Subject: Tracked bomb disposal robot, 40 a year

Hello,

We buy equipment for a group of regional police bomb squads. We need a tracked, radio-driven bomb disposal robot that inspects, moves and disables suspect objects while the technician stays back. We expect to take 40 a year.

It must pass a 700 mm gap and stow in a van bay 1.2 m long and 0.8 m high. It should weigh no more than 110 kg with its disruptor fitted. It has to climb stairs with 200 mm risers at up to 40 degrees, cross 200 mm rubble without grounding its belly, keep up with a walker at 5 km/h, and drag a load at 900 N.

We want 10 kg handled at full reach, at least 1.1 m ahead of the tracks. A 250 N case must be lifted by its handle 350 mm ahead of them. It should grip objects up to 200 mm wide, with less than 5 mm of play at the fingertips. The main camera must see from 1.2 m up. The squads keep their own disruptor barrels, 25.4 and 38.1 mm in diameter, and these must fit.

The robot works outdoors and is hosed down afterwards, so IP65. It runs on 24 V for two hours of mixed work. Spare packs must travel as ordinary air freight and be changed on site. If the radio link drops, everything must stop and hold its position.

Our builder is a machining and sheet-metal shop. It can't weld aluminium, and it has 15,000 euros for dedicated tooling. Parts and assembly should stay under 60,000 euros a robot.

Could you send us a design?

Regards,
Equipment purchasing

**Design reasoning**

## What the stairs and the far load ask for

Two cases size most of the robot: 40 degree stairs, and 10 kg on a straight arm. I work with 120 kg, because the first mass estimate comes out above the target.

On 200 mm risers at 40 degrees the nosings lie 200 / sin 40° = 311 mm apart. Axles 690 mm apart always span two of them. A 265 mm flipper at each end makes 1,220 mm, which spans three.

## Layout

| Choice | Taken | Alternative, and why it loses |
|---|---|---|
| Running gear | Tracks with four flippers | Wheels: a 200 mm riser asks for wheels over 400 mm across, and these still drop between nosings |
| Flipper drive | One motor and cross shaft per pair | One motor per flipper: two more 2.45 kg motors with gears and clutches, against both mass and cost |
| Arm reducers | Strain wave gears | Ordinary planetary gears: 15 arcmin at the shoulder moves the fingertips 0.0044 × 1,467 = 6 mm |
| Hull | Plates screwed to a folded pan | Welded tub: the shop can't weld it. Casting: the pattern and tooling don't pay at 40 a year |
| Battery | Sealed lead-acid, 9.8 kg | Lithium: about 3 kg for the same 312 Wh, but restricted as air freight |

## Tracks and flippers on the same four axles

Each flipper shaft has to pass through two track hubs. The hubs are therefore hollow, with a 32 mm bore round a 30 mm shaft, and the track motors sit beside the axle and drive through chains. A quarter of the weight, 300 N, acts at the track's middle, 210 mm from the robot's centre. The two 6010 bearings stand 22 mm apart, so the outer one carries 300 × 72 / 22 = 980 N. Up on the flippers the load acts at most 270 mm out, which gives 300 × 132 / 22 = 1,800 N. Both are light for this bearing, which bears 16 kN at rest.

Each hub also turns a toothed wheel for the flipper's belt, so one motor a side drives three belts. With the flippers fully down, the axles stand 265 × sin 62.6° + 81.5 = 317 mm high. That lifts the belly by 180 mm, to 247 mm under the lowest screw heads.

A clutch slips at 280 N m to protect the flipper drive. The angle ring sits on the shaft side of the clutch, so the reading survives a slip.

## Torque, axis by axis

| Axis | Needed | Available |
|---|---|---|
| Track, stairs | 120 × 9.81 × (sin 40° + 0.1 cos 40°) × 0.115 / 2 = 49 N m | 36 × 30/19 = 57 N m for a minute |
| Track, towing | (900 + 118) × 0.115 / 2 = 59 N m | 80 N m at the peak |
| Flipper pair, bearing 56 % of the weight | 0.56 × 120 × 9.81 × 0.265 = 175 N m; about 228 N m with 10 kg at full reach | 232 N m |
| Turret, 30° slope | 261 × sin 30° = 131 N m | 140 N m |
| Shoulder | 10 kg at 1.43 m, 140, plus about 121 for the arm = 261 N m | 280 N m |
| Elbow, 10 kg | 93 plus about 50 = 143 N m | gear 140 without end, 229 peak; motor 194 |
| Elbow, 250 N | 250 × 0.548 = 137, plus about 45 = 182 N m | as above |
| Wrist | 10 × 9.81 × 0.385 = 38, plus 3 = 41 N m | 58 N m |
| Claw roll | 10 kg held 100 mm off axis = 10 N m | 19 N m |
| Tilt; pan needs less | camera of under 1 kg at 50 mm = 0.5 N m | 0.9 N m |
| Mast lift | about 4 kg = 40 N | 150 N |

The elbow works between its gear's continuous and peak limits. Such lifts last seconds, and then the brake holds. A larger gear would add mass far out on the arm.

Most of the arm's tilting moment bypasses the turret's reducer. A separate 130 mm crossed roller bearing takes it.

## Claw and disruptor mount

Two links per finger keep the jaws parallel over a 240 mm opening. A screw pulls a nut with 1,900 N, half to each finger. At the pads of the shut claw this gives 950 / cos 30° × 19.6 / 135 = 159 N, or about 150 N after friction. The screw locks itself, so the grip needs no brake. Friction alone won't hold 250 N on a smooth object, so a heavy case hangs by its handle.

The mount has one split clamp for each barrel diameter.

## Mast

The camera's axis stands 916 mm high. Two 205 mm stages raise it to 1,326 mm. This mast folds forward by 62 degrees about a hinge 365 mm high. One fixed post of full height, folded as far, would still reach 365 + 961 × cos 62° = 816 mm, too high for the van.

## Materials and processes

At 40 a year, the tooling money goes into moulds for the treads. Everything else is made on general machines with simple jigs.

| Pieces | Material | Process and what it asks |
|---|---|---|
| Hull sides, deck | 6061-T6 | Laser, then routed bores and pockets; 8 and 10 mm plate |
| Hull pan | 5052-H32, 4 mm | Laser, four bends of 6 mm inside radius |
| Hubs, flipper shafts | 7075-T6 | Turned, then keyseats and squares milled |
| Flipper plates, palm, fingers | 7075-T6 | Milled, cutter radii in inside corners; the flipper plates' drive squares are broached |
| Upper arm, forearm | 6061-T6 | Milled from plate; both joints of the upper arm bored in one set-up |
| Flipper gears | 42CrMo4 | Turned and hobbed |
| Track rails, shoes | Acetal | Milled |
| Treads | Natural rubber | Cured onto bought corded belts in two-part moulds |
| Mast tubes; inner guides | 6063-T6; PA12 | Sawn, the outer one also drilled; sintered from powder |
| Flat covers | 6061-T6, 5052-H32 | Laser cut |

Motors, reducers, bearings, chains, radio, cameras and the corded belts are bought.

## Wires, water and a lost link

Arm wires run through the hollow joints, where nothing can snag them; short leads to the claw camera, sight and lasers lie outside. Slip rings serve the two endless axes that carry current, claw roll and pan. Gaskets or sealant close the screwed covers, lip seals the hubs, and glands the cables.

A contactor feeds all drives. A lost link opens it, and the spring brakes close on tracks, flippers and arm. The grip, pan and tilt drives lock themselves. The mast relies on the fine 2 mm lead of its lift screws, which is to be tested.

## Assembly and service

Each hull side is built up with its hubs, then screwed into the pan. Track and flipper drives follow, then the deck with its turret drive, the electronics, arm and mast. Tracks and flippers go on last.

The battery drops out with its hatch after six captive screws and a plug. The robot stands on its flippers for this; with a flat pack, it is meant to get up on the spare through the charging socket. That line is fused at 5 A, so the flipper pairs must lift in turn, and this is to be tested. The flat pack would draw charging current through the same fuse, so a switch that cuts it off has to be added first. Brakes and clutches alone must not hold 120 kg above someone's hands, so each robot comes with two solid timber stands, 500 mm long, 120 mm wide and 160 mm high, and a scissor jack that reaches from 80 to 250 mm. On level ground, the flippers raise the tracks by 180 mm, which leaves 20 mm to slide a stand under each. The stands lie at least 360 mm apart, to let the 350 mm hatch pass, and the flippers then lower the tracks onto them. The jack meets the hatch at 160 + 70 = 230 mm and first lowers it by 50 mm, which the battery's cable allows, to bare the plug. Once that is pulled, the jack lets the hatch down to 85 mm, where the pack, 139 mm high with its hatch, passes 4 mm under the belly's lowest screw heads at 228 mm, or 9 mm with the jack fully down, and comes out lengthways. Chains are tensioned through covered hand holes in the belly, tracks by jack screws, and flipper belts by turning an eccentric axle.

## Check against the brief

- **700 mm gap:** met, 610 mm.
- **Van bay:** met, about 1.0 m long and 0.7 m high when folded, within 1.2 and 0.8 m.
- **110 kg:** missed. The estimate is 120 kg, and the lead-acid pack accounts for about 7 kg of the excess. Even lithium would leave 113 kg, so before release the buyer has to accept either 120 kg, or lithium packs that travel as restricted freight, with another 3 kg taken out of the plates of hull and arm, though a lighter hull tips sooner.
- **Stairs:** torque suffices for a minute's climb; grip on nosings to be tested. With the rear flippers out, the last nosing may lie only 610 − 311 = 299 mm behind the middle. The centre of mass must then stay under 299 / tan 40° = 356 mm above the nosings, which has to be worked out.
- **200 mm rubble:** the belly clears it by 47 mm when the robot stands on its lowered flippers; driving across in that stance is to be tested.
- **5 km/h:** met, 5.5 km/h at rated motor speed.
- **900 N drag:** torque suffices for short pulls. It needs a grip of 900 / 1,177 = 0.76, to be tested.
- **10 kg at reach:** 1.25 m ahead of the tracks. The elbow exceeds its continuous rating by 3 N m, so long holds rest on the brake; to be tested. The shoulder has only 19 N m in hand on an estimated arm, which has to be weighed.
- **250 N lift:** 386 mm ahead with the upper arm upright, within the elbow's short-time limits by only 12 N m; to be tested.
- **200 mm grip:** met, 240 mm.
- **5 mm play:** to be tested.
- **Camera at 1.2 m:** met, 1.33 m.
- **Barrels:** met, 25.4 and 38.1 mm. Whether clamps, mount and arm bear the recoil isn't shown; the squads' figures for it are still to be asked for.
- **IP65:** to be tested. The rubber seals of the battery hatch, belt cover and forearm are the weak spots, as their screws stand over 180 mm apart in places.
- **24 V, air freight:** 24 V is met; air freight too, if the maker certifies the sealed lead-acid pack as non-spillable under IATA provision A67.
- **Change on site:** provided for by the hatch, the stands and the jack; getting up with a flat pack needs the added switch and is to be tested.
- **Two hours:** to be tested. The mean draw must stay near 5 A, while full speed takes 20 A and so can fill a quarter of the time at most; the buyer has to say what the mixed work is.
- **Stop and hold:** provided for; to be tested on a slope.
- **No aluminium welding:** met, the hull is screwed together.
- **15,000 euros of tooling:** not costed; the two tread moulds should take most of it.
- **60,000 euros:** not costed. Shared flipper motors, flat laser-cut parts and few moulds serve it. Both budgets need costing before release.

Lifting the hull with 10 kg at full reach takes 228 of the flippers' 232 N m, so the arm should be drawn in first. One more weak spot is tipping sideways. With 10 kg at full reach to the side, I estimate 20 kg m of overturning against 25 kg m of holding moment. This needs a test on level ground, and a limit on slopes. A tilt sensor on the main board is there to keep tracks, flippers, turret and arm from passing that limit; this costs reach to the side. Before release, the limit itself has to be worked out for a full claw and tested. The technician's console is still to be designed, and the radio's range tested with it. The stands and the jack aren't drawn. The model still lacks the slope limit, the console and the flat pack's switch, and still has the lead-acid pack and the unlightened plates of hull and arm.

design.py (build123d, millimetres) builds the pieces and their assembly, and ends with product, the parts list, where each made piece names the folder of its shop programs. Its other words: bodies: what moves as one, the first standing still; joins: how the copies of a body hold; joints: a tree, each at 0 in the pose drawn; stops: copies that meet at the end of a range; loops: pins that close a linkage; couples: gears, screws, belts and cables; rolls: how it runs on the floor; springs: their two ends; order: each copy with the way it comes from, and how far; show: about six seconds of the product at work; along: threaded on before the wire is fixed; yearly: how many are made in a year; spec: the ratings, loads, sizes and flows of such a product; drives: what moves each axis; tools: tool points with their payload; harnesses: wires and cables with their ends, holds and runs, cut to length. Part 1 of 6:

FILE: design.py
"""Tracked bomb disposal robot: four flippers, a turret arm with claw and tool mount, and a telescopic camera mast.

x is forward, y to the robot's left, z up. Wheels and arm links are drawn about their own joint axis, which is their Z
and points out of the robot's side, so that Z is the distance from the middle plane.
"""
import math
from contextlib import contextmanager

from build123d import *


def polar(radius, angle, at=(0, 0)):
    return (at[0] + radius * math.cos(math.radians(angle)), at[1] + radius * math.sin(math.radians(angle)))


def bolt_circle(diameter, count, start=0, at=(0, 0)):
    return [polar(diameter / 2, start + 360 * k / count, at) for k in range(count)]


def grid(us, vs, at=(0, 0)):
    return [(at[0] + u, at[1] + v) for u in us for v in vs]


def steps(outside, inside=None):
    """A turned profile from z, diameter, z, diameter, ... z of the outside and of the bore, both rising."""
    run = lambda row: [(d, z) for k, d in enumerate(row[1::2]) for z in row[2 * k:2 * k + 3:2]]
    return run(outside) + run(inside or (outside[0], 0, outside[-1]))[::-1]


def pitch_radius(teeth, pitch):
    return teeth * pitch / math.tau


def centres_for(teeth, wheels, pitch):
    """Distance of two toothed wheels under a belt or chain of so many teeth."""
    free, step = (teeth - sum(wheels) / 2) * pitch, pitch_radius(wheels[0] - wheels[1], pitch)
    return (free + math.sqrt(free ** 2 - 8 * step ** 2)) / 4


# ======================================== Sizes ========================================
# Standard parts
PITCH = {3: 0.5, 4: 0.7, 5: 0.8, 6: 1, 8: 1.25, 10: 1.5, 12: 1.5, 16: 1, 20: 1.5}  # fine from M12 on, as on glands (EN 60423) and panel parts
CLEAR = {3: 3.4, 4: 4.5, 5: 5.5, 6: 6.6, 8: 9, 10: 11, 16: 16.5, 20: 20.5}
CAP_HEAD = {3: (5.5, 2.5), 4: (7, 3), 5: (8.5, 4), 6: (10, 5), 8: (13, 6), 10: (16, 8)}  # diameter, key
BUTTON_HEAD = {3: (5.7, 2), 4: (7.6, 2.5), 5: (9.5, 3), 6: (10.5, 4), 8: (14, 5)}
BEARINGS = {"6010": (50, 80, 16, 260), "6004": (20, 42, 12, 68), "6801": (12, 21, 5, 6), "6804": (20, 32, 7, 18), "6807": (35, 47, 7, 29),
            "6808": (40, 52, 7, 33), "6810": (50, 65, 7, 52), "RA9008": (90, 106, 8, 120), "RA13008": (130, 146, 8, 180)}  # bore, outside, width, grams
LEAD_IN, PRESS_FIT, BOND_GAP = 0.5, 0.01, 0.03  # thin bearings are set in retaining compound
GASKET, GASKET_GAP = 1, 0.8  # rubber sheet, free and squeezed
ORIGIN = [(0, 0)]

# Hull
AXLE_X, AXLE_Z = 345, 137
HULL_END, HULL_SIDE, HULL_INSIDE, DECK_EDGE = 415, 172, 164, 175
BELLY, FLOOR, DECK_UNDER, DECK, HOOD_TOP, LID_UNDER, LID_TOP = 74, 78, 210, 220, 275, 277, 280
PAN_T, PAN_BEND, CHINE = FLOOR - BELLY, 6, 34
END_INSIDE = HULL_END - PAN_T
PAN_LINE = [(-END_INSIDE, DECK_UNDER), (-END_INSIDE, FLOOR + CHINE), (CHINE - END_INSIDE, FLOOR),
            (END_INSIDE - CHINE, FLOOR), (END_INSIDE, FLOOR + CHINE), (END_INSIDE, DECK_UNDER)]  # its inner face
SIDE_MIDDLE = (HULL_SIDE + HULL_INSIDE) / 2
PAN_SCREW_X, DECK_SCREW_X = (-295, -195, -95, 0, 95, 195, 295), (-395, -290, -180, 0, 180, 290, 395)
BULKHEAD_X, BULKHEAD_SCREW_Y, BULKHEAD_FOOT_Y = (-46, 140), (-70, 70), (-75, 75)
HATCH_X, HATCH_TOP, HATCH_T, HATCH_SCREW_Y = (BULKHEAD_X[0] - 8, BULKHEAD_X[1] + 8), BELLY - GASKET_GAP, 3, (-150, 0, 150)
HATCHWAY = (BULKHEAD_X[0] + 9.5, BULKHEAD_X[1] - 9.5, -158, 158, 5)  # the battery drops out through it
SIDE_SCREWS = grid(PAN_SCREW_X, (-SIDE_MIDDLE, SIDE_MIDDLE))
HATCH_SCREWS = grid(BULKHEAD_X, HATCH_SCREW_Y)  # captive
DRIVE_X, NOSE_COVER_X = -145, 245  # the middles of the track drive and of the hand hole under the turret's wires
BELLY_COVERS = [Pos(DRIVE_X, 0) * Rot(0, 0, 180), Pos(DRIVE_X, 0), Pos(NOSE_COVER_X, 0)]  # one under each chain, and the hand hole's
BELLY_COVER, HAND_HOLE = (-89, 89, 88, DECK_EDGE, 6), (-68, 68, 108, 158, 12)
COVER_SCREWS, COVER_SIDE_SCREWS = grid((-66, 0, 66), (97,)), grid((-50, 50), (SIDE_MIDDLE,))
PAN_SCREWS = [p for p in SIDE_SCREWS if all(math.dist(p, tuple((place * Pos(*q)).position)[:2]) > 1 for place in BELLY_COVERS for q in COVER_SIDE_SCREWS)]
HATCH_RELIEFS = [(x, y) for x, y in PAN_SCREWS if HATCH_X[0] < x < HATCH_X[1]] + grid(BULKHEAD_X, BULKHEAD_FOOT_Y)  # these screws stay when the hatch comes off
AXLES = [(-AXLE_X, 0), (AXLE_X, 0)]
END_SCREWS = grid((-SIDE_MIDDLE, SIDE_MIDDLE), (190,))
HOOD_REAR, HOOD_FRONT, HOOD_WALL = -224, 154, 10
HOOD_X, HOOD_HALF = (HOOD_REAR + HOOD_FRONT) / 2, (HOOD_FRONT - HOOD_REAR) / 2
HOOD_SIDE_SCREWS, HOOD_END_SCREWS, HOOD_BOLTS = grid((-92, 92), (0,)), grid((-150, 0, 150), (0,)), grid((-120, 120), (0,))
HOOD_SIDES = [Pos(HOOD_X, s * (HULL_SIDE - HOOD_WALL / 2)) for s in (-1, 1)]
HOOD_ENDS = [Pos(HOOD_X + s * (HOOD_HALF - HOOD_WALL / 2), 0) * Rot(0, 0, 90) for s in (-1, 1)]
TAIL_VENT, LID_VENT = [(0, 170)], [(-178, 0)]  # air comes in behind the handle, and the battery's gas leaves at the top
LID_FOAM = 3  # shoulder screws let the lid squeeze its foam by a third
PANEL_TOP, PANEL_SCREWS = 252, grid((-350, -232), (-120, 62))
TRAY_SCREWS = grid((-195, 125), (-153, 153))
SADDLE_SCREWS, SADDLE_BAR = grid((211, 224), (189 - AXLE_Z,)), 137
EYE_Y, TOW_SCREW_Y, NOSE_LEDGE_Z, TAIL_BLOCK_Z, TAIL_BAR = (-60, 60), (-30, 30), 142, 128, 20
LAMPS, NOSE_CAMERA_Z = grid((-132, 132), (176,)), 182
HANDLE, HANDLE_HALF, HANDLE_SCREWS = (-489, 274), 80, grid((-447,), (174, 196))
HANDLE_BLOCK_Y, HANDLE_BLOCK, HANDLE_SCREW_Z = 94, (-455, -HULL_END, 165, 205), (174, 196)
HANDLE_BAR = steps((-HANDLE_HALF, 25, HANDLE_HALF))

# Main tracks
TRACK_IN, TRACK_OUT, SPROCKET_R, TRACK_T = 178, 242, 113, 6
CORD, CARCASS_T = 2, 4  # the cords lie in the middle of the carcass, on the pitch line
CLEATS, NOTCHES, LUG_D, LUG_DEPTH = 35, 12, 18, 5
LUG_Z, LUG_HALF, LUG_WALL, LUG_BOLTS, LUG_BOLT_HEAD = 209, 31, 3, grid((0,), (-16, 16)), 15
HORN, HORN_TOP, HORN_WAY = (16, 19), 21, 20  # it runs between the sprocket plates, between the guide rails and in the shoe's groove
SHOE_X, SHOE_Y, SHOE_R = 45, 91, 60
TRACK_PATH = [(AXLE_X, 0, SPROCKET_R + CORD), (SHOE_X, SHOE_Y, SHOE_R + CORD), (-SHOE_X, SHOE_Y, SHOE_R + CORD), (-AXLE_X, 0, SPROCKET_R + CORD)]
LUG_CROWN = LUG_DEPTH + LUG_D / 2
GUIDE_UNDER, GUIDE_TOP, GUIDE_HALF, RAIL_W = LUG_CROWN - SPROCKET_R, -79, 258, 24
SPINE_T, SPINE_HALF, GUIDE_OUT = 12, 248, LUG_Z + HORN_WAY / 2 + RAIL_W
RAIL_SCREWS = grid((-200, -67, 67, 200), (GUIDE_TOP - SPINE_T / 2,))
GUIDE_BRACKET_X, BRACKET_SCREW_Y, GUIDE_SCREW_Z = (-170, 0, 170), -37, 205
SKIRT_SCREWS = grid((-222, -111, 0, 111, 222), (-93,))
JACKS, JACK_BLOCK_SCREWS, JACK_SCREW, JACK_TOP, SHOE_SEAT = grid((-18, 18), (187,)), grid((0,), (28, 53)), 90, 71, 126

# Hubs
AXLE_HOUSING = steps((130, 92, 158, 116, HULL_INSIDE, 89.9, 176), (130, 80 - PRESS_FIT, 146, 73, 152, 80 - PRESS_FIT, 176))
HOUSING_SCREWS = bolt_circle(104, 4, 45)
HUB_END, BUSH_Z, SHAFT_SEAL_Z, BUSH_BORE = 264, (234, 259), 259.5, 30.2  # pressed in, a bush still has 0.15 of play
HUB = steps((104, 49.98, 107.9, 47, 110, 49.98, 130, 50.01, 168, 56, 180, 84, 190, 43.95, HUB_END), (104, 32, BUSH_Z[0], 34, SHAFT_SEAL_Z, 37, HUB_END))
HUB_COLLAR = steps((110, 58, 130), (110, 50.1, 130))
WHEEL_SPACER = steps((0, 84, 22), (0, 44, 22))
WHEEL_BOLTS, WHEEL_PINS, SPROCKET_Z, SPROCKET_T = bolt_circle(66, 6), bolt_circle(170, 3), (190, 220), 8
HUB_KEY_Z = 120
CHAIN_PITCH, CHAIN_WHEELS, CHAIN_LINKS, CHAIN_Z = 9.525, (30, 19), {"right": 58, "left": 76}, 115
TRACK_MOTOR_DROP, TRACK_MOTOR_FACE, TRACK_MOTOR_SCREWS = 17, 92, bolt_circle(65, 4, 45)
FOOT_SCREW_X, BRACKET_HALF, TAKE_UP = (-78, -14, 14, 78), 89, 4  # a motor slides so far, for 1 % of wear in its chain
STRUT_SCREWS, STRUT_SIDE_SCREWS = grid((0,), (-14, 14), (0, -TRACK_MOTOR_DROP)), [(1, 10), (15, -14), (1, -38)]

# Flippers
FLIPPER, FLIPPER_LEVEL = 265, -8.6  # at FLIPPER_LEVEL the belt's lower run is level
FLIPPER_RANGE = (-54, 170)
FLIPPER_POSE = {"front": 0, "rear": 170}
BELT_PITCH, BELT_TEETH, ROOT_TEETH, BELT_CLEATS, BELT_CORD, BELT_BACK = 10, 108, 67, 18, 0.9, 1.1
ROOT_R, TIP_R = pitch_radius(ROOT_TEETH, BELT_PITCH), 66.5
BELT_PATH = [(0, 0, ROOT_R), (FLIPPER, 0, TIP_R)]
RIM_IN, RIM_OUT, RING_T, RING_SCREWS = 250, 290, 3, bolt_circle(192, 6)
BELT_Z = RIM_IN + 0.5, RIM_OUT - 0.5
PLATE_BOSS, PLATE_RECESS, PLATE_IN, PLATE_OUT, DRIVE_SQUARE = 266, 287, 297, 305, 22
SQUARE_PLAY = 0.1  # off the shaft's milled flats
FLIPPER_OUTLINE = [(0, 0, 48), (105, -62, 33), (216, -38, 40), (FLIPPER, 0, 34), (192, 62, -58), (104, 26, -36)]
FLIPPER_SHAFT = steps((1 - PLATE_RECESS, 29.8, -PLATE_BOSS, 30, PLATE_BOSS, 29.8, PLATE_RECESS - 1))
TIP_BEARING_Z, TIP_END_Z, TIP_CLIP_Z, TIP_SEAT, TIP_SPIGOT = (260, 274), 253, 258.4, 293, (14, 4)
TIP_WHEEL = steps((247, 144, RIM_IN, 126.2, RIM_OUT, 144, 293), (247, 42 - PRESS_FIT, TIP_BEARING_Z[0] + 12, 37, TIP_BEARING_Z[1], 42 - PRESS_FIT, 293))
TIP_AXLE = steps((TIP_END_Z, 19.9, TIP_CLIP_Z, 19, TIP_BEARING_Z[0], 20.01, TIP_BEARING_Z[1] + 12, 26, 287, 40, TIP_SEAT))  # its flange stays down to 50 N m
ECCENTRIC = [(0, 2)]  # a spanner turns the axle about its spigot to tension the belt
FLIPPER_MODULE, FLIPPER_GEARS, FLIPPER_BACKLASH = 2.5, (42, 17), 0.15  # the gear runs 4 over the floor
FLIPPER_MESH = 197
FLIPPER_MOTOR = polar(FLIPPER_MODULE * sum(FLIPPER_GEARS) / 2, FLIPPER_MESH)
FLIPPER_MOTOR_FACE, FLIPPER_MOTOR_SCREWS, CLUTCH_SCREWS, CLUTCH_PIN_Z = 36, bolt_circle(60, 4, 54), bolt_circle(58, 6), 94.5
FLIPPER_GEAR = steps((50, FLIPPER_MODULE * (FLIPPER_GEARS[0] + 2), 72), (50, 88, 55.5, 44, 72))
CODE_DISC = steps((50.5, 84, 54.5), (50.5, 38.05, 54.5))  # on the clutch's hub, so that it follows the flippers through a slip
PINION_Z = (47, 73.5, 86)  # teeth, and a hub that runs in a bracket of its own
FLIPPER_PINION = steps((PINION_Z[0], FLIPPER_MODULE * (FLIPPER_GEARS[1] + 2), PINION_Z[1], 30, PINION_Z[2]), (PINION_Z[0], 19, PINION_Z[2]))
PINION_KEYWAY, READER = (6, 12.3), [(0, 39)]
PINION_BRACKET_Z, CHEEK_FOOT_X = 76, (-30, 4)
STAY_X, STAY_D, STAY_FOOT = -112, 10, FLOOR + 14  # stays hang both brackets from the deck, as the floor alone wouldn't bear the torque

# Arm: axes, pose and ranges
TURRET_X, SHOULDER_Z, UPPER_ARM, WRIST_AT = 303, 330, 482, (562, 20)
UPPER_ARM_PITCH, FOREARM_PITCH, CLAW_PITCH, MOUNT_PITCH = 88, -2.5, -90, 1.4  # above the horizontal
STOWED_PITCH, FOLDED_ANGLE = 177, 15  # here laser and claw camera would meet the shoulder
TURRET_TRAVEL, SHOULDER_TRAVEL, ELBOW_TRAVEL, WRIST_RANGE = 130, 200, 260, (-190, 120)

# Hollow strain wave units of size 25 and 20, from their seat
ARM_GEAR = {"flange": 115, "thick": 9, "body": 90, "depth": 27.5, "face": 21, "output": 76, "input": 42, "shaft": 35, "bore": 29, "screw": 4,
            "flange screws": bolt_circle(102, 12, 15), "output screws": bolt_circle(57, 12, 15), "input screws": bolt_circle(35.5, 3), "dowels": bolt_circle(57, 2, 90)}
WRIST_GEAR = {"flange": 95, "thick": 8, "body": 74, "depth": 25.5, "face": 19, "output": 62, "input": 34, "shaft": 26, "bore": 21, "screw": 3,
              "flange screws": bolt_circle(84, 12, 15), "output screws": bolt_circle(46, 8, 22.5), "input screws": bolt_circle(27.5, 3), "dowels": bolt_circle(46, 2, 90)}
OUTPUT_DOWEL = (5, 12)  # two of them centre and clock each link, and bear the peak torque in shear
PULLEYS, PULLEY_PITCH, PULLEY_CORD, PULLEY_Z = (40, 14), 5, 0.57, (-45, -34)  # HTD 5M
TURRET_BELT, ELBOW_BELT = 72, 108  # teeth
TURRET_MOTOR_X = TURRET_X - centres_for(TURRET_BELT, PULLEYS, PULLEY_PITCH)
ELBOW_MOTOR_X = UPPER_ARM - centres_for(ELBOW_BELT, PULLEYS, PULLEY_PITCH)
SERVO_SCREWS, TURRET_POSTS, TURRET_POST = bolt_circle(52, 4, 45), grid((-24, 24), (-42, 42)), 57
WIRE_TUBE = [(24.6, -50), (24.6, 18), (25.7, 21.3), (25.7, 21.8), (25.06, 21.8), (25.06, 27), (29, 27), (29, 28.5), (14, 28.5), (14, -50)]  # a barb keeps it in

# Turret and shoulder
DISC_UNDER, DISC_TOP, SADDLE_TOP, CHEEK_IN = 222, 238, 260, 27
SLEW_TOP, SLEW_SCREWS, DISC_SCREWS = 230, bolt_circle(158, 8, 22.5), grid((-41, 41), (-18, 18))
SLEW_HOUSING = steps((DECK, 170, SLEW_TOP), (DECK, 141, DISC_UNDER, 146 + BOND_GAP, SLEW_TOP))  # bearing RA13008 bears 660 N m turning; the arm's moment is 261
TURRET_DISC = steps((DISC_UNDER, 130 - BOND_GAP, SLEW_TOP + 1, 170, DISC_TOP), (DISC_UNDER, 39, 223, 25, 228, 36, DISC_TOP))
CHEEK_FOOT = DISC_TOP - SHOULDER_Z
CHEEK_BOLTS, HUB_R = grid((-26, 26), (CHEEK_FOOT + 11,)), 60
DRIVE_CHEEK_OUT, CABLE_CHEEK_OUT, DRUM_END, DRUM_COVER, CAP_END, CHIN = 55, -47, 104, 106, -90, 29
DRUM_SCREWS, DRUM_COVER_SCREWS = [polar(52, a) for a in (0, 90, 180)], bolt_circle(82, 4)
CHIN_SCREWS = grid((-38, 38), (-62,))
SPLINE_SCREWS, CUP_SCREWS, TRUNNION_SCREWS = bolt_circle(100, 12, 15), bolt_circle(40, 8), bolt_circle(94, 6, 30)
SHOULDER_BRAKE_SCREWS, BRAKE_SCREWS, BRAKE_LEAD = bolt_circle(63, 3, 90), bolt_circle(48, 3, 90), -72
SPLINE_Z, STACK_Z, TAIL_Z, BRAKE_Z = (30, 44), (51.5, 74.5), (76.5, 81.5), 84.5  # circular spline, motor, tail bearing and brake
CUP_BOSS, WAVE_KEY_Z, WAVE_SCREW = 7, 40.5, [(0, 46.5)]
SHOULDER_SPIGOT = steps((13, 90 - BOND_GAP, 21, 93.5, 22, 109.95, SPLINE_Z[0]), (13, 84, SPLINE_Z[0]))
SHOULDER_SHAFT = steps((-5, 12.01, 0, 13.98, 50.2, 30, STACK_Z[0], 51 - BOND_GAP, STACK_Z[1], 54, 75.5, 14.5, TAIL_Z[0], 12.01, 102))

# Upper arm and forearm
ARM_HALF, ARM_FACE, ARM_FLOOR, ELBOW_SEAT = 45, 25, -19, 7
ARM_COVER = [(72, -28, 14), (102, -52, 20), (160, -42, 60), (250, -52, 80), (298, -39, 100), (384, 11.5, 16), (378, 35, 14), (352, 45, 20), (86, 45, 10), (72, 30, 14)]
ARM_ROOM = [(82, -22, 12), (104, -37, 12), (290, -37, 30), (362, 5, 12), (362, 37, 18), (82, 37, 20)]
ARM_COVER_SCREWS = [(92, 41), (175, 41), (262, 41), (104, -41), (190, -41), (264, -41), (372, 18)]
BELT_COVER_SCREWS = [*ARM_COVER_SCREWS[:5], (310, -40)]
ELBOW_CAP_SCREWS = [polar(50, a, (UPPER_ARM, 0)) for a in (-110, 0, 110)]
NEAR_COVER_OUT, FAR_COVER_OUT, ELBOW_CAP_OUT, ARM_BUMPER_X = 50, -45, -55, 326
ARM_EDGE_SCREWS = grid((156, 318), (12,))  # they blank two threads for accessories
ELBOW_DRIVER_X, WRIST_DRIVER_X, ELBOW_CROSS = 165, 435, (26, 14)
WRIST_READER, WRIST_RING_Z = [polar(40.5, 160, WRIST_AT)], 25.5
FOREARM_IN, FOREARM_FLOOR, FOREARM_OUT, FOREARM_COVER = 28, 34, 66, 69
FOREARM_OUTLINE = [(0, 0, 57), (200, -108, -100), (512, -38, -30), (*WRIST_AT, 42), (512, 78, -30), (200, 148, -100)]
FOREARM_SCREWS = [polar(53.5, a) for a in (90, 180, 270)] + [(85, -32), (170, -9), (205, 44.5), (100, 49)] + grid((425, 500), (-4.5, 44.5)) + [polar(38.5, a, WRIST_AT) for a in (-60, 60)]

# Tool mount, about its pivot bolt
MOUNT_BOLT, MOUNT_LOCK, MOUNT_FACE = (274, 20), [(38, 0)], 79
BARREL_Y, BARREL_Z, BARREL_D, CLAMP_X, CLAMP_HALF = 56, 115, 25.4, 98, 14
CLAMP_SCREWS, CLAMP_BORES = grid((0,), (-12, 12)), {"Red": BARREL_D, "Gold": 38.1}  # for barrels of 1 and 1 1/2 inch
LASER_BAR_X, LASERS, LASER_BAR_SCREW_Y = (124, 134), grid((-91, -21, 23, 89), (112,)), (-48, 48)
LASER_HOLDER = steps((0, 24, 12, 28, 34), (0, 18.05, 28, 10, 34))
SIGHT_POST_SCREWS, SIGHT_SCREWS = grid((8,), (40, 56)), grid((20,), (120, 140))
SIGHT_X, SIGHT_Y, SIGHT_Z = (35, 192), (110, 152), (26, 105)
SIGHT_LID_SCREWS, SIGHT_MODULE_SCREWS = grid((41, 186), (32, 99)), grid((130, 170), (65.5,))
SIGHT_SOCKET, SIGHT_GLAND = [(74, 0)], grid((121, 139), (82,))
SIGHT_LENSES = grid((130,), (46, 65.5, 85))

# Wrist: X runs along the claw
WRIST_NEAR, WRIST_FAR, WRIST_SEAT, WRIST_END, WRIST_SIDES = 26, -38, 9, 140, (-46, 44)
WRIST_OUTLINE = [(-51, -51, 50), (60, WRIST_SIDES[0], 60), (WRIST_END, WRIST_SIDES[0]), (WRIST_END, WRIST_SIDES[1]), (40, WRIST_SIDES[1], 30), (-30, 66, 8), (-51, 30, 30)]
WRIST_ROOM = [(-40, -40, 38), (109, -40, 10.5), (109, 38, 10.5), (-40, 38, 38)]
WRIST_COVER_OUT, WRIST_LID_SCREWS, WRIST_CAP_SCREWS = -72, grid((122,), (-43, 41)), [(70, -43), (70, 41), (-44, 0), (0, -44), (-24, 52)]
ROLL_LID_SCREWS = grid((144.5,), (-32, 30))  # cover and gasket reach over the roll plate
ROLL_AT, ROLL_MODULE, ROLL_GEARS, ROLL_BACKLASH = (-14, -6), 1, (52, 18), 0.08
ROLL_MOTOR_AT = (ROLL_AT[0] + ROLL_MODULE * sum(ROLL_GEARS) / 2, ROLL_AT[1])
ROLL_SCREWS, ROLL_MOTOR_SCREWS = grid((-43, 41), (-28, 16)), bolt_circle(26, 2, 90)
ROLL_SPLIT, ROLL_SHOULDER, ROLL_NOSE_END, ROLL_TEETH = 149, 162, 170, (151, 160)
ROLL_SPINDLE = steps((141, 35.01, ROLL_SPLIT, 38.5, ROLL_TEETH[0], ROLL_MODULE * (ROLL_GEARS[0] + 2), ROLL_TEETH[1], 43.5, 161, 40.01, 171), (141, 26.1, 171))
WRIST_HUB = steps((-51, 20.96, -33, 32.96, -22.5), (-51, 18, -22.5))
RING_CARRIER = steps((80, 29, 112), (80, 6.05, 86, 22, 104, 26.05, 112))
WRIST_TUBE = (16, 1)  # diameter and wall
RING_BRACKET_X, RING_BRACKET_SCREW_Y = (66, 72), (-20, -8)
CLAW_DRIVER_AT, BRAKE_PLATE_SCREWS = (66, 0), [polar(33.5, a) for a in (50, 180, 310)]
CLAW_CAMERA_SCREWS, CAMERA_SIDE_SCREWS, CAMERA_TOP_SCREW = grid((96, 112), (-26,)), grid((13,), (-28, -12)), [(0, -26)]
CLAW_CAMERA, WRIST_GLAND = Pos(84, WRIST_SIDES[1] + 26, -31) * Rot(0, 90, 0), [(68, 10)]

# Claw, about the line of its finger pivots
CLAW_X, PALM_HALF, PALM_BACK, FINGER_Z = 201, 6, -30, (6.2, 13.8)
KNUCKLE, FINGER_END, LINK_SHIFT, FINGER_SWING = (0, 17), (135, 11), (-4, 14), 60
GRIP_SCREW, NUT_PIN, NUT_TRAVEL = 47, 7.5, 2 * KNUCKLE[1] * math.tan(math.radians(FINGER_SWING / 2))
NUT_SQUEEZE, PIN_SLOT = 2, (16.5, 20.8)  # the nut pulls on after the pads have met, and springs the fingers against the work
PALM_SCREWS, GRIP_MOTOR_SCREWS = [polar(16.5, s * a) for s in (-1, 1) for a in (40, 68, 112, 140)], bolt_circle(22, 2, 53.5)
TIP_START, TIP_END, PAD_T, PIVOT_D, PIVOT_SOCKET = 146, 222, 3, 8, 4  # a pivot's shoulder stands in a reamed socket, so its thread isn't bent

# Mast, about its middle
MAST, MAST_HINGE, MAST_FOLD, STAGE_STROKE = (-313, 112), 365, 62, 205
MAST_SIDE, MAST_WALL, OUTER_TUBE, MIDDLE_TUBE, TOP_TUBE = 56, 3, (322, 690), (394, 703), (414, 763)
MIDDLE_D, MIDDLE_WALL, TOP_SIDE, TOP_WALL = 45, 2.5, 25, 2
FOOT_HALF, FOOT_TOP, PLUG_TOP, LOCK_R, KNOB_FREE, KNOB_OUT = 28.2, 310, 386, 29, 4 * 360, 8 * 360
MAST_FOOT_SCREWS, MAST_CHEEK_SCREWS = grid((-22, 22), (-16, 16)), grid((-26, 26), (250, 298))
PLUG_SCREWS, CAP_SCREWS, LIFT_SCREWS = grid((-18, 18), (378,)), grid((-21, 21), (680,)), bolt_circle(20, 2, 90)
COLLAR_Z, MAST_ANTENNA, LIFT_LEAD = (492, 507), (-2, 78), 2
SLIDE_PAD, PAD_RECESS, GUIDE_SIDE, CAP_BORE = (18, 22, 1.5), 0.85, 49.5, TOP_SIDE + 0.5  # squeezed by 0.4, the pads press each stage into one corner
GUIDE_PAD_Z, CAP_PAD_Z = (408, 452), (696,)
REAR_CAMERA = Pos(-100, 0, 480.5) * Rot(0, -110, 0)
PAN_Y, HEAD_ARM_Z = -50, (746, 768)
ANTENNA, ANTENNA_FOOT_SCREWS, ANTENNA_POST, POST_D = (-355, -141), grid((0,), (-9, 9)), (226, 341), 10
ANTENNA_HOLDER = steps((0, 33, 82, 40, 90), (0, CLEAR[6], 8, 24.05, 90))
DECK_GLANDS, COLLAR_GLAND = [(-262, 84), (-250, 136), (-266, 155), (-318, -145)], [(56, 1)]
ANCHOR_Z, COIL_D, COIL_TURNS, LEAD_D, LEAD_END = (408, 420), 22, 28, 4.5, 8

# Camera head, about the pan axis
HEAD_BACK, HEAD_FLOOR, HEAD_FRONT, HEAD_UNDER, TILT_Z = -24, -20, 21, 786, 916
HEAD_COVER = (HEAD_FRONT + GASKET_GAP, HEAD_FRONT + GASKET_GAP + 3)
HEAD_OUTLINE = [(-60, 771, 3), (-18, 771, 3), (-18, HEAD_UNDER, 5.5), (78, HEAD_UNDER, 3), (78, 904, 4), (55, 904, 5.5), (55, 942, 6), (26, 942, 6), (26, 840, 5.5), (-60, 840, 3)]
HEAD_ROOM = [(-54, 773.5, 5.5), (-21, 773.5, 5.5), (-21, 802), (19, 802), (19, 793, 5.5), (74.5, 793, 9), (74.5, 901, 5.5), (51, 901), (51, 939, 5.5), (35, 939, 5.5), (35, 834), (-54, 834, 9)]
HEAD_SCREWS = [(-56, 836), (-57, 778), (74, 790.5), (30, 850), (31, 937.5)]
HEAD_MODULE, HEAD_TEETH, HEAD_BACKLASH, HEAD_MESH = 1, 34, 0.08, (7, 12)
HEAD_CENTRES, HEAD_MOTOR_SCREWS = HEAD_MODULE * HEAD_TEETH, bolt_circle(17, 2)
HEAD_GEAR = steps((0, 26, HEAD_MESH[0], HEAD_MODULE * (HEAD_TEETH + 2), HEAD_MESH[1], 26, 15), (0, 20, 15))
HEAD_PINION = steps((HEAD_MESH[0], HEAD_MODULE * (HEAD_TEETH + 2), HEAD_MESH[1]), (HEAD_MESH[0], 4, HEAD_MESH[1]))
PAN_POST = steps((704, 22, 724, 29.96, 768, 33, 783, 23.5, HEAD_UNDER, 20.01, 800, 19.97, 815), (704, 12.5, 815))
TILT_SHAFT = steps((17, 15.96, 24, 23.5, 26, 20.01, 33, 19.97, 48))
TILT_PIN_END = 74
TILT_PIN = steps((39, 9.88, 66, 14, TILT_PIN_END), (39, 6, TILT_PIN_END))  # a plain bearing, with the gland of the camera's lead in its head
CAMERA_Y, CAMERA_REAR, CAMERA_SEAM, CAMERA_FRONT, CAMERA_HOOD = -11, -64, -14, 54, 66
CAMERA_SCREWS, ZOOM_SCREWS = grid((-27.5, 27.5), (-25.5, 25.5), (CAMERA_Y, 0)), grid((0, 24), (CAMERA_Y,))
TILT_ARM_SCREWS, HEAD_GLAND, PURGE_SCREW = grid((0,), (852, 868)), [(10, 792)], [(38, 0)]

# Switch panel
PANEL_X, PANEL_Y, PANEL_T = (-356, -226), (-126, 68), 3
POSTS = dict(zip(grid((-325, -299, -273, -247), (-95,)), ("Red", "Black", "Black", "Red")))
POWER_SWITCH, KEY_SWITCH, CHARGE_SOCKET = (-256, 25), (-300, -12), (-328, 35)

# Battery, boards and switchgear
BATTERY_X, BATTERY, STRAP_X, STRAP_T, STRAP_BEND = 47, (166, 176, 130), (17, 77), 2, 3
BATTERY_TOP, BATTERY_FOAM = HATCH_TOP + BATTERY[2], (6, 4)  # free and squeezed
STRAP_LINE = [(110, HATCH_TOP), (88.5, HATCH_TOP), (88.5, BATTERY_TOP + BATTERY_FOAM[1]), (-88.5, BATTERY_TOP + BATTERY_FOAM[1]), (-88.5, HATCH_TOP), (-110, HATCH_TOP)]
STRAP_SCREWS, BATTERY_SOCKET = grid((27, 67), (-102, 102)), (58, 24)
BOARD_T, STANDOFF, TRAY_TOP = 1.6, 5, 223
SERVO_BOARD, SERVO_BOARD_HOLES = (100, 40), grid((-28, 28), (-16, 16))
SOCKET_PEGS = grid((-45.3,), (-8, 8)) + grid((45.3,), (-11.9, -4.2, 11))  # Micro-Fit
TWIN_BOARD, TWIN_BOARD_HOLES = (64, 36), grid((-12, 12), (0,))
MAIN_BOARD, MAIN_BOARD_HOLES = (220, 70), grid((-105, 0, 105), (-30, 30))
HEAD_DRIVER = Location(Plane((HEAD_FLOOR, 55, 832), (0, 0, 1), (1, 0, 0)))
HULL_DRIVERS = {job: Pos(112 - 43 * k, -42, TRAY_TOP) * Rot(0, 0, -90) for k, job in enumerate(("shoulder", "turret", "front flippers", "rear flippers"))}
MAIN, RADIO, TRACK_CONTROLLER = Pos(18, 82, TRAY_TOP), Pos(-160, 76, TRAY_TOP), Pos(-160, -20, TRAY_TOP)
CONTACTOR, FUSE_BLOCK = Pos(-80, 8, TRAY_TOP), Pos(-80, -72, TRAY_TOP)
BUS, CAMERA_PINS = ("+24V", "GND", "CANH", "CANL", "VID_P", "VID_N"), ("+12V", "GND", "VID_P", "VID_N")
MOTOR_PINS, READER_PINS = ("+5V", "GND", "HALL_A", "HALL_B", "HALL_C", "U", "V", "W", "+24V", "BRAKE"), ("+5V", "GND", "ANGLE")
A_PINS, B_PINS, ZOOM_PINS = ("A1", "A2", "+3V3", "GND", "A_ANGLE", "+24V", "BRAKE"), ("B1", "B2", "+3V3", "GND", "B_ANGLE"), (*CAMERA_PINS, "TX", "RX")
PANEL_PINS, RADIO_PINS = ("VBAT", "VLOGIC", "VLOGIC", "VKEY", "AUX1", "GND", "AUX2", "GND", "VBAT", "GND"), ("+12V", "GND", "TX", "RX", "VID_P", "VID_N")
RADIO_SCREWS, CONTROLLER_SCREWS, EAR_SCREWS = grid((-43, 43), (-22, 22)), grid((-37, 37), (-57, 57)), grid((-19, 19), (0,))

# Wiring
TIE_MOUNTS = {"Tie mount": 4, "Tie post": 19}  # heights
NOTCH_Y = 146  # the wires come up between the tray and this edge of the deck


# ======================================== Sketches and features ========================================
def outline(points):
    """A face through corners (u, v) or (u, v, radius)."""
    corners = []
    for before, here, after in zip([points[-1], *points], points, [*points[1:], points[0]]):
        p = Vector(*here[:2])
        a, b = (Vector(*before[:2]) - p).normalized(), (Vector(*after[:2]) - p).normalized()
        radius, half = here[2] if len(here) > 2 else 0, math.radians(a.get_angle(b)) / 2
        reach = radius / math.tan(half)
        corners.append((p + a * reach, p + (a + b).normalized() * (radius / math.sin(half) - radius), p + b * reach) if radius else (p,))
    return closed(corners)


def closed(arcs):
    """A face, looking up, bounded by three-point arcs or plain corners and the lines between them."""
    edges = []
    for here, after in zip(arcs, [*arcs[1:], arcs[0]]):
        if len(here) == 3:
            edges.append(Edge.make_three_point_arc(*here))
        if (Vector(here[-1]) - Vector(after[0])).length > 1e-6:
            edges.append(Edge.make_line(here[-1], after[0]))
    face = Face(Wire(edges))
    return face if face.normal_at().Z > 0 else -face


def rect(u0, u1, v0, v1, radius=0):
    return outline([(u0, v0, radius), (u1, v0, radius), (u1, v1, radius), (u0, v1, radius)])


def square(side, radius=0):
    return rect(-side / 2, side / 2, -side / 2, side / 2, radius)


def wraps(circles):
    """Where a taut band meets each circle (u, v, radius), and how far it turns there; a negative radius lies outside the band."""
    normals = [math.degrees(math.atan2(b[1] - a[1], b[0] - a[0]) - math.acos((a[2] - b[2]) / math.dist(a[:2], b[:2])))
               for a, b in zip(circles, [*circles[1:], circles[0]])]
    return [(on, (off - on) % 360 if c[2] > 0 else -((on - off) % 360)) for c, on, off in zip(circles, [normals[-1], *normals], normals)]


def around(circles, grow=0):
    """The face inside a band that runs anticlockwise round the circles."""
    return closed([[polar(c[2] + grow, on + turn * k / 2, c) for k in range(3)] for c, (on, turn) in zip(circles, wraps(circles))])


def slot(a, b, width):
    return around([(*a, width / 2), (*b, width / 2)])


def arc_slot(radius, start, end, width, at=(0, 0)):
    r, mid = width / 2, (start + end) / 2
    return closed([[polar(radius + r, a, at) for a in (start, mid, end)], [polar(r, end + a, polar(radius, end, at)) for a in (0, 90, 180)],
                   [polar(radius - r, a, at) for a in (end, mid, start)], [polar(r, start + a, polar(radius, start, at)) for a in (180, 270, 360)]])


def window(inner, outer, count, spoke, radius):
    """The opening between two of a wheel's spokes, about the u axis."""
    near, far = [(r, 180 / count - math.degrees(math.asin((spoke / 2 + radius) / r))) for r in (inner + radius, outer - radius)]
    side = 90 + 180 / count
    corner = lambda r, a, a0, a1: [polar(radius, t, polar(r, a)) for t in (a0, (a0 + a1) / 2, a1)]
    return closed([corner(far[0], -far[1], -side, -far[1]), [polar(outer, a) for a in (-far[1], 0, far[1])], corner(*far, far[1], side),
                   corner(*near, side, 180 + near[1]), [polar(inner, a) for a in (near[1], 0, -near[1])], corner(near[0], -near[1], 180 - near[1], 360 - side)])


def stretches(circles):
    """Length of the band on each circle, and from there to the next."""
    return [(math.radians(turn) * a[2], math.sqrt(math.dist(a[:2], b[:2]) ** 2 - (a[2] - b[2]) ** 2))
            for a, b, (_, turn) in zip(circles, [*circles[1:], circles[0]], wraps(circles))]


def stations(circles, count, start):
    """Evenly spaced places along the band, u pointing outward; the first lies at the angle start on the first circle."""
    lengths, turns = stretches(circles), wraps(circles)
    whole, places = sum(map(sum, lengths)), []
    for k in range(count):
        s = (math.radians((start - turns[0][0]) % 360) * circles[0][2] + whole * k / count) % whole
        for circle, (on, _), (arc, line) in zip(circles, turns, lengths):
            if s <= arc + line:
                angle = on + math.degrees(min(s, arc) / circle[2])
                places.append(Pos(*polar(max(s - arc, 0), angle + 90, polar(circle[2], angle, circle))) * Rot(0, 0, angle))
                break
            s -= arc + line
    return places


def spots(places, outward=0):
    return [tuple((place * Pos(outward, 0)).position)[:2] for place in places]


def pattern(face, count, start=0):
    return [Rot(0, 0, start + 360 * k / count) * face for k in range(count)]


def gear(module, teeth, backlash):
    """Involute teeth of 20 degrees, one of them on the u axis."""
    r = module * teeth / 2
    base, root, tip = r * math.cos(math.radians(20)), r - 1.25 * module, r + module
    involute = lambda radius: math.tan(a := math.acos(min(base / radius, 1))) - a
    half = lambda radius: math.degrees((math.pi * module / 2 - backlash) / (2 * r) + involute(r) - involute(radius))
    flank, arcs = (max(base, root), r, tip), []
    for k in range(teeth):
        a = 360 * k / teeth
        rising, falling = [polar(q, a - half(q)) for q in flank], [polar(q, a + half(q)) for q in flank[::-1]]
        arcs += [[polar(root, a - half(root))], rising, falling, [polar(root, a + half(root))]]
    return closed(arcs)


def across(axis, height):
    """The sketch plane square to an axis; its (u, v) are (y, z), (x, z) or (x, y)."""
    return {"X": Plane.YZ.offset(height), "Y": Plane.XZ.offset(-height), "Z": Plane.XY.offset(height)}[axis]


def way(axis, sign=1):
    return Vector(*(math.copysign(axis == a, sign) for a in "XYZ"))


def pad(faces, start, end, axis="Z", mode=Mode.ADD):
    faces = faces if isinstance(faces, list) else [faces]
    extrude([across(axis, start) * face for face in faces], amount=abs(end - start), dir=way(axis, end - start), mode=mode)


def pocket(faces, start, end, axis="Z"):
    pad(faces, start, end, axis, Mode.SUBTRACT)


def boss(diameter, start, end, at=ORIGIN, axis="Z", mode=Mode.ADD):
    pad([Pos(*p) * Face(Wire.make_circle(diameter / 2)) for p in at], start, end, axis, mode)


def hole(diameter, start, end, at=ORIGIN, axis="Z"):
    boss(diameter, start, end, at, axis, Mode.SUBTRACT)


def tapped(size, mouth, end, at=ORIGIN, axis="Z", through=False):
    """A metric thread; a blind one has its core hole three pitches deeper."""
    hole(size, mouth, end, at, axis)
    if not through:
        hole(size - PITCH[size], end, end + math.copysign(3 * PITCH[size], end - mouth), at, axis)


def counterbored(size, mouth, floor, end, at=ORIGIN, axis="Z"):
    hole(CLEAR[size], floor, end, at, axis)
    hole(CAP_HEAD[size][0] + 1, mouth, floor, at, axis)


def seat(diameter, mouth, end, at=ORIGIN, axis="Z"):
    """A bore that fits, with a lead-in at its mouth."""
    hole(diameter, mouth, end, at, axis)
    mouths = [Plane(across(axis, mouth).from_local_coords(p), z_dir=way(axis, end - mouth)) for p in at]
    add([Solid.make_cone(diameter / 2 + LEAD_IN, diameter / 2 - LEAD_IN, 2 * LEAD_IN, plane) for plane in mouths], mode=Mode.SUBTRACT)


def broken(profile):
    """A turned profile (diameter, z), up the outside and down the bore, as (radius, z) with its square edges chamfered."""
    points, result = [Vector(d / 2, z) for d, z in profile], []
    for before, here, after in zip([points[-1], *points], points, [*points[1:], points[0]]):
        a, b = here - before, after - here
        size = min(LEAD_IN, a.length / 4, b.length / 4)
        sharp = here.X > 0 and a.normalized().cross(b.normalized()).Z > 0.99 and size >= 0.25
        result += [here - a.normalized() * size, here + b.normalized() * size] if sharp else [here]
    return [(p.X, p.Y) for p in result]


def turned(profile):
    revolve(Plane.XZ * outline(broken(profile)), Axis.Z)


def gasket(face, opening, size, screw_places, start, side, axis="Z"):
    """Drawn at its free thickness, into the cover that squeezes it."""
    with BuildPart() as piece:
        pad(face, start, start + side * GASKET, axis)
        pocket(opening, start, start + side * GASKET, axis)
        hole(CLEAR[size], start, start + side * GASKET, screw_places, axis)
    return piece.part


def hexagon(flats):
    return outline(bolt_circle(flats / math.cos(math.radians(30)), 6))


# ======================================== Standard parts ========================================
def make_cap_screw(size, length):
    head, key = CAP_HEAD[size]
    with BuildPart() as piece:
        boss(size, -length, 0)
        boss(head, 0, size)
        pocket(hexagon(key), size, size * 0.45)
    return piece.part


def make_button_screw(size, length):
    head, key = BUTTON_HEAD[size]
    top = 0.55 * size
    with BuildPart() as piece:
        dome = [(head / 2, 0.15 * top), (head * 0.4, 0.68 * top), (head / 4, top)]
        revolve(Plane.XZ * closed([[(0, -length)], [(size / 2, -length)], [(size / 2, 0)], [(head / 2, 0)], dome, [(0, top)]]), Axis.Z)
        pocket(hexagon(key), top, top * 0.35)
    return piece.part


def make_set_screw(size, length):
    with BuildPart() as piece:
        boss(size, -length, 0)
        pocket(hexagon(size / 2), 0, -size / 2)
    return piece.part


def make_hex_screw(size, length):
    with BuildPart() as piece:
        boss(size, -length, 0)
        pad(hexagon(CAP_HEAD[size][0]), 0, round(0.66 * size))
    return piece.part


def make_shoulder_screw(shoulder, length, size, thread):
    with BuildPart() as piece:
        boss(size, -thread, 0)
        boss(shoulder - 0.04, 0, length)
        boss(CAP_HEAD[shoulder][0], length, length + 0.7 * shoulder)
        pocket(hexagon(shoulder / 2), length + 0.7 * shoulder, length + 1.5)
    return piece.part


def hex_nut(size, flats, height):
    with BuildPart() as piece:
        pad(hexagon(flats), 0, height)
        hole(size, 0, height)
    return piece.part


def make_dowel(diameter, length):
    with BuildPart() as piece:
        turned(steps((0, diameter, length)))
    return piece.part


def make_key(width, height, length):
    """DIN 6885 A; it lies along Z, its underside on x = 0."""
    with BuildPart() as piece:
        pad(keyseat(width, length, 0), 0, height, "X")
    return piece.part


def keyseat(width, length, middle):
    return slot((0, middle - (length - width) / 2), (0, middle + (length - width) / 2), width)


def make_bearing(number, ring):
    """The outer ring takes the rolling parts and seals with it."""
    bore, outside, width, _ = BEARINGS[number]
    wall = (outside - bore) * 0.3
    with BuildPart() as piece:
        if ring == "inner":
            boss(bore + wall, 0, width)
            hole(bore, 0, width)
        else:
            boss(outside, 0, width)
            hole(bore + wall + 0.1, 0, width)
            hole(outside - wall, 0, 0.5)
            hole(outside - wall, width - 0.5, width)
    return piece.part


# ======================================== Hull ========================================
SIDES = {"right": Location(Plane((0, 0, AXLE_Z), (1, 0, 0), (0, -1, 0))), "left": Location(Plane((0, 0, AXLE_Z), (-1, 0, 0), (0, 1, 0)))}
CORNERS = {(side, end): SIDES[side] * Pos(AXLE_X if (side == "right") == (end == "front") else -AXLE_X, 0) for side in SIDES for end in FLIPPER_POSE}
FLIPPER_DRIVES = {"front": CORNERS["right", "front"], "rear": CORNERS["left", "rear"]}


def chain_line(side):
    """Length and direction from a rear hub to its motor."""
    length = centres_for(CHAIN_LINKS[side], CHAIN_WHEELS, CHAIN_PITCH)
    dip = math.degrees(math.asin(TRACK_MOTOR_DROP / length))
    return length, -dip if side == "right" else 180 + dip


TRACK_MOTORS = {side: CORNERS[side, "rear"] * Pos(*polar(*chain_line(side)), TRACK_MOTOR_FACE) for side in SIDES}
TRACK_DRIVES = {side: Pos(DRIVE_X, 0) * frame for side, frame in SIDES.items()}
FLIPPER_MOTORS = {end: place * Pos(*FLIPPER_MOTOR, FLIPPER_MOTOR_FACE) for end, place in FLIPPER_DRIVES.items()}


def plan(places, points):
    """Where points of these places lie, seen from above."""
    return [tuple((place * Pos(*p)).position)[:2] for place in places for p in points]


def drive_feet():
    return plan(TRACK_DRIVES.values(), [(x, 0, TRACK_MOTOR_FACE + 5) for x in FOOT_SCREW_X])


def cheek_feet(axle, along):
    return plan([axle], [(x, 0, z + 5) for x in along for z in (FLIPPER_MOTOR_FACE, PINION_BRACKET_Z)])


LID_SCREWS = plan(HOOD_SIDES, HOOD_SIDE_SCREWS) + plan(HOOD_ENDS, HOOD_END_SCREWS)
DECK_SCREWS = grid(DECK_SCREW_X, (-SIDE_MIDDLE, SIDE_MIDDLE)) + grid(BULKHEAD_X, BULKHEAD_SCREW_Y)


def folded(line, thickness, radius):
    """The section of a bent sheet that lies to the right of the line."""
    points = [Vector(*p) for p in line]
    runs = [(b - a).normalized() for a, b in zip(points, points[1:])]
    left, right = [], []
    for p, a, b in zip(points, [runs[0], *runs], [*runs, runs[-1]]):
        turn = a.cross(b).Z
        q = p + Vector(a.Y + b.Y, -a.X - b.X) * (thickness / (1 + a.dot(b)))
        left.append((p.X, p.Y, radius + thickness * (turn < 0) if turn else 0))
        right.append((q.X, q.Y, radius + thickness * (turn > 0) if turn else 0))
    return outline(right + left[::-1])


def make_hull_pan():
    with BuildPart() as piece:
        pad(folded(PAN_LINE, PAN_T, PAN_BEND), -DECK_EDGE, DECK_EDGE, "Y")
        hole(CLEAR[4], BELLY, FLOOR, SIDE_SCREWS + grid(BULKHEAD_X, BULKHEAD_FOOT_Y) + plan(BELLY_COVERS[:2], COVER_SCREWS))
        tapped(4, BELLY, FLOOR, plan(BELLY_COVERS[2:], COVER_SCREWS), through=True)
        hole(CLEAR[5], BELLY, FLOOR, HATCH_SCREWS)
        hole(CLEAR[6], BELLY, FLOOR, drive_feet() + [p for axle in FLIPPER_DRIVES.values() for p in cheek_feet(axle, (STAY_X, *CHEEK_FOOT_X))])
        pocket([rect(*HATCHWAY)] + [place * rect(*HAND_HOLE) for place in BELLY_COVERS], BELLY, FLOOR)
        hole(CLEAR[4], -HULL_END, HULL_END, END_SCREWS, "X")
        hole(CLEAR[8], -HULL_END, HULL_END, LAMPS, "X")
        hole(CLEAR[20], 0, -HULL_END, TAIL_VENT, "X")
        hole(CLEAR[6], 0, HULL_END, grid(TOW_SCREW_Y, (NOSE_LEDGE_Z,)), "X")
        hole(CLEAR[6], 0, -HULL_END, grid(TOW_SCREW_Y, (TAIL_BLOCK_Z,)), "X")
        hole(CLEAR[6], 0, -HULL_END, grid((-HANDLE_BLOCK_Y, HANDLE_BLOCK_Y), HANDLE_SCREW_Z), "X")
        hole(33, 0, HULL_END, [(0, NOSE_CAMERA_Z)], "X")
        hole(CLEAR[3], 0, HULL_END, grid((-16, 16), (-16, 16), (0, NOSE_CAMERA_Z)), "X")
    return piece.part


def hull_side(forward):
    """forward: the robot's front lies along +u or -u."""
    with BuildPart() as piece:
        pad(outline([(x, z - AXLE_Z, PAN_BEND + 2 if z < DECK_UNDER else 0) for x, z in PAN_LINE]), HULL_INSIDE, HULL_SIDE)
        middle = [rect(*sorted((forward * a, forward * b)), -44, 56, 12) for a, b in ((-115, -18), (18, 152))]
        pocket([rect(-275, -188, -44, 56, 12), *middle, rect(188, 275, -44, 18, 12)], HULL_INSIDE, SIDE_MIDDLE)
        hole(CLEAR[6], HULL_INSIDE, HULL_SIDE, plan([Pos(forward * DRIVE_X, 0)], STRUT_SIDE_SCREWS))
        seat(90, HULL_INSIDE, HULL_SIDE, AXLES)
        tapped(5, HULL_INSIDE, HULL_SIDE, [(x + u, v) for x, _ in AXLES for u, v in HOUSING_SCREWS], through=True)
        tapped(6, HULL_INSIDE, HULL_SIDE, grid(GUIDE_BRACKET_X, (BRACKET_SCREW_Y,)) + JACK_BLOCK_SCREWS, through=True)
        hole(CLEAR[4], HULL_INSIDE, HULL_SIDE, SADDLE_SCREWS)
        tapped(4, FLOOR - AXLE_Z, FLOOR - AXLE_Z + 10, grid(PAN_SCREW_X, (SIDE_MIDDLE,)), "Y")
        tapped(4, DECK_UNDER - AXLE_Z, DECK_UNDER - AXLE_Z - 12, grid(DECK_SCREW_X, (SIDE_MIDDLE,)), "Y")
        for s in (-1, 1):
            tapped(4, s * END_INSIDE, s * (END_INSIDE - 10), [(END_SCREWS[0][1] - AXLE_Z, SIDE_MIDDLE)], "X")
    return piece.part

def make_hull_side():
    return hull_side(1)


def make_left_hull_side():
    return hull_side(-1)


def make_bulkhead():
    with BuildPart() as piece:
        pad(rect(0.3 - HULL_INSIDE, HULL_INSIDE - 0.3, FLOOR, DECK_UNDER), -4, 4, "X")
        pocket([rect(-152, -88, 96, 198, 12), rect(-56, 56, 98, 186, 12), rect(88, 152, 96, 198, 12)], -4, 4, "X")
        tapped(4, FLOOR, FLOOR + 10, grid((0,), BULKHEAD_FOOT_Y))
        tapped(5, FLOOR, FLOOR + 12, grid((0,), HATCH_SCREW_Y))
        tapped(4, DECK_UNDER, DECK_UNDER - 12, grid((0,), BULKHEAD_SCREW_Y))
    return piece.part


def make_deck():
    with BuildPart() as piece:
        pad(rect(-HULL_END - 2, HULL_END + 2, -DECK_EDGE, DECK_EDGE, 4), DECK_UNDER, DECK)
        pocket([rect(-206, -56, -NOTCH_Y, NOTCH_Y, 8), rect(-38, 133, -NOTCH_Y, NOTCH_Y, 8), rect(-342, -240, -112, 54, 10)], DECK_UNDER, DECK)
        pocket([rect(156, 402, -154, -92, 12), rect(156, 402, 92, 154, 12), rect(-402, -364, -118, 154, 12)], DECK_UNDER, DECK - 5)
        seat(ARM_GEAR["body"], DECK_UNDER, DECK, [(TURRET_X, 0)])
        tapped(4, DECK_UNDER, DECK, plan([Pos(TURRET_X, 0)], ARM_GEAR["flange screws"]) + PANEL_SCREWS + TRAY_SCREWS, through=True)
        tapped(4, DECK_UNDER, DECK, plan(HOOD_SIDES + HOOD_ENDS, HOOD_BOLTS), through=True)
        tapped(5, DECK_UNDER, DECK, plan([Pos(TURRET_MOTOR_X, 0)], TURRET_POSTS), through=True)
        tapped(6, DECK_UNDER, DECK, [p for axle in FLIPPER_DRIVES.values() for p in cheek_feet(axle, (STAY_X,))], through=True)
        counterbored(4, DECK, DECK - 4.4, DECK_UNDER, DECK_SCREWS)
        hole(CLEAR[6], DECK_UNDER, DECK, plan([Pos(*MAST)], MAST_FOOT_SCREWS))
        hole(CLEAR[5], DECK_UNDER, DECK, plan([Pos(TURRET_X, 0)], SLEW_SCREWS))
        hole(13, DECK_UNDER, DECK, [MAST])
        hole(CLEAR[4], DECK_UNDER, DECK, plan([Pos(*ANTENNA)], ANTENNA_FOOT_SCREWS))
        tapped(12, DECK_UNDER, DECK, DECK_GLANDS, through=True)
    return piece.part


def hood_wall(half, lid_screws):
    with BuildPart() as piece:
        pad(rect(-half, half, -HOOD_WALL / 2, HOOD_WALL / 2), DECK, HOOD_TOP)
        tapped(4, HOOD_TOP, HOOD_TOP - 10, lid_screws)
        counterbored(4, HOOD_TOP, DECK + 22, DECK, HOOD_BOLTS)
    return piece.part


def make_hood_side():
    return hood_wall(HOOD_HALF, HOOD_SIDE_SCREWS)


def make_hood_end():
    return hood_wall(HULL_SIDE - HOOD_WALL - 0.05, HOOD_END_SCREWS)  # its ends are bedded in sealant


def make_lid_gasket():
    top = HOOD_TOP + LID_FOAM
    with BuildPart() as piece:
        pad(rect(HOOD_REAR, HOOD_FRONT, -HULL_SIDE, HULL_SIDE, 2), HOOD_TOP, top)
        pocket(rect(HOOD_REAR + HOOD_WALL, HOOD_FRONT - HOOD_WALL, HOOD_WALL - HULL_SIDE, HULL_SIDE - HOOD_WALL, 2), HOOD_TOP, top)
        hole(5, HOOD_TOP, top, LID_SCREWS)
    return piece.part


def make_lid_screw():
    return make_shoulder_screw(5, LID_TOP - HOOD_TOP, 4, 8)


def hatch_outline():
    return rect(*HATCH_X, -DECK_EDGE, DECK_EDGE, 6)


def make_battery_hatch():
    with BuildPart() as piece:
        pad(hatch_outline(), HATCH_TOP - HATCH_T, HATCH_TOP)
        hole(CLEAR[4], HATCH_TOP - HATCH_T, HATCH_TOP, STRAP_SCREWS)
        hole(CLEAR[5], HATCH_TOP - HATCH_T, HATCH_TOP, HATCH_SCREWS)
        hole(9, HATCH_TOP - HATCH_T, HATCH_TOP, HATCH_RELIEFS)
    return piece.part


def make_hatch_screw():
    return make_button_screw(5, 18)


def discs(diameter, at):
    return [Pos(*p) * Face(Wire.make_circle(diameter / 2)) for p in at]


def foot_reliefs():
    return discs(12, grid(FOOT_SCREW_X, (TRACK_MOTOR_FACE + 5,)))


def make_belly_cover():
    with BuildPart() as piece:
        pad(rect(*BELLY_COVER), HATCH_TOP - HATCH_T, HATCH_TOP)
        hole(CLEAR[4], HATCH_TOP - HATCH_T, HATCH_TOP, COVER_SCREWS + COVER_SIDE_SCREWS)
        pocket(foot_reliefs(), HATCH_TOP - HATCH_T, HATCH_TOP)
    return piece.part


def make_belly_gasket():
    return gasket(rect(*BELLY_COVER), [rect(*HAND_HOLE), *foot_reliefs()], 4, COVER_SCREWS + COVER_SIDE_SCREWS, BELLY, -1)


def make_hatch_gasket():
    return gasket(hatch_outline(), [rect(*HATCHWAY), *discs(9, HATCH_RELIEFS)], 5, HATCH_SCREWS, BELLY, -1)


def make_hood_lid():
    with BuildPart() as piece:
        pad(rect(HOOD_REAR - 1, HOOD_FRONT + 1, -HULL_SIDE - 1, HULL_SIDE + 1, 4), LID_UNDER, LID_TOP)
        hole(CLEAR[5], LID_UNDER, LID_TOP, LID_SCREWS)
        hole(CLEAR[20], LID_UNDER, LID_TOP, LID_VENT)
    return piece.part


def make_vent():
    with BuildPart() as piece:
        turned(steps((-10, 20, 0, 24, 12), (-10, 15, 8, 0, 12)))
    return piece.part


def make_vent_nut():
    return hex_nut(20, 26, 5)


def make_thin_nut():
    return hex_nut(8, 13, 4)


def make_cable_saddle():  # a cable tie goes round its bar
    (x0, y), (x1, _) = SADDLE_SCREWS
    with BuildPart() as piece:
        pad(rect(x0 - 8, x1 + 8, SADDLE_BAR, HULL_INSIDE, 3), y - 4, y + 4, "Y")
        pocket(slot((x0 + 2, SADDLE_BAR + 10), (x1 - 2, SADDLE_BAR + 10), 8), y - 4, y + 4, "Y")
        tapped(4, HULL_INSIDE, HULL_INSIDE - 9, SADDLE_SCREWS)
    return piece.part


def make_nose_ledge():
    with BuildPart() as piece:
        pad(outline([(0, -90), (26, -76, 6), (26, 76, 6), (0, 90)]), -7.5, 7.5)
        tapped(8, -7.5, 7.5, grid((14,), EYE_Y), through=True)
        tapped(6, 0, 14, grid(TOW_SCREW_Y, (0,)), "X")
    return piece.part


def make_tail_block():
    with BuildPart() as piece:
        pad(rect(-TAIL_BAR, 0, -76, 76), -TAIL_BAR / 2, TAIL_BAR / 2)
        tapped(8, -TAIL_BAR, 0, grid(EYE_Y, (0,)), "X", through=True)
        tapped(6, -TAIL_BAR, 0, grid(TOW_SCREW_Y, (0,)), "X", through=True)
    return piece.part


def make_tow_eye():
    with BuildPart() as piece:
        turned(steps((-13, 8, 0, 20, 6)))
        with Locations(Pos(0, 0, 19) * Rot(0, 90, 0)):
            Torus(14, 4)
    return piece.part


def make_drive_lamp():
    with BuildPart() as piece:
        pad(rect(-16, 16, -24, 24, 5), 0, 14)
        pocket(slot((0, -14), (0, 14), 12), 14, 13)
        boss(8, -11, 0)
    return piece.part
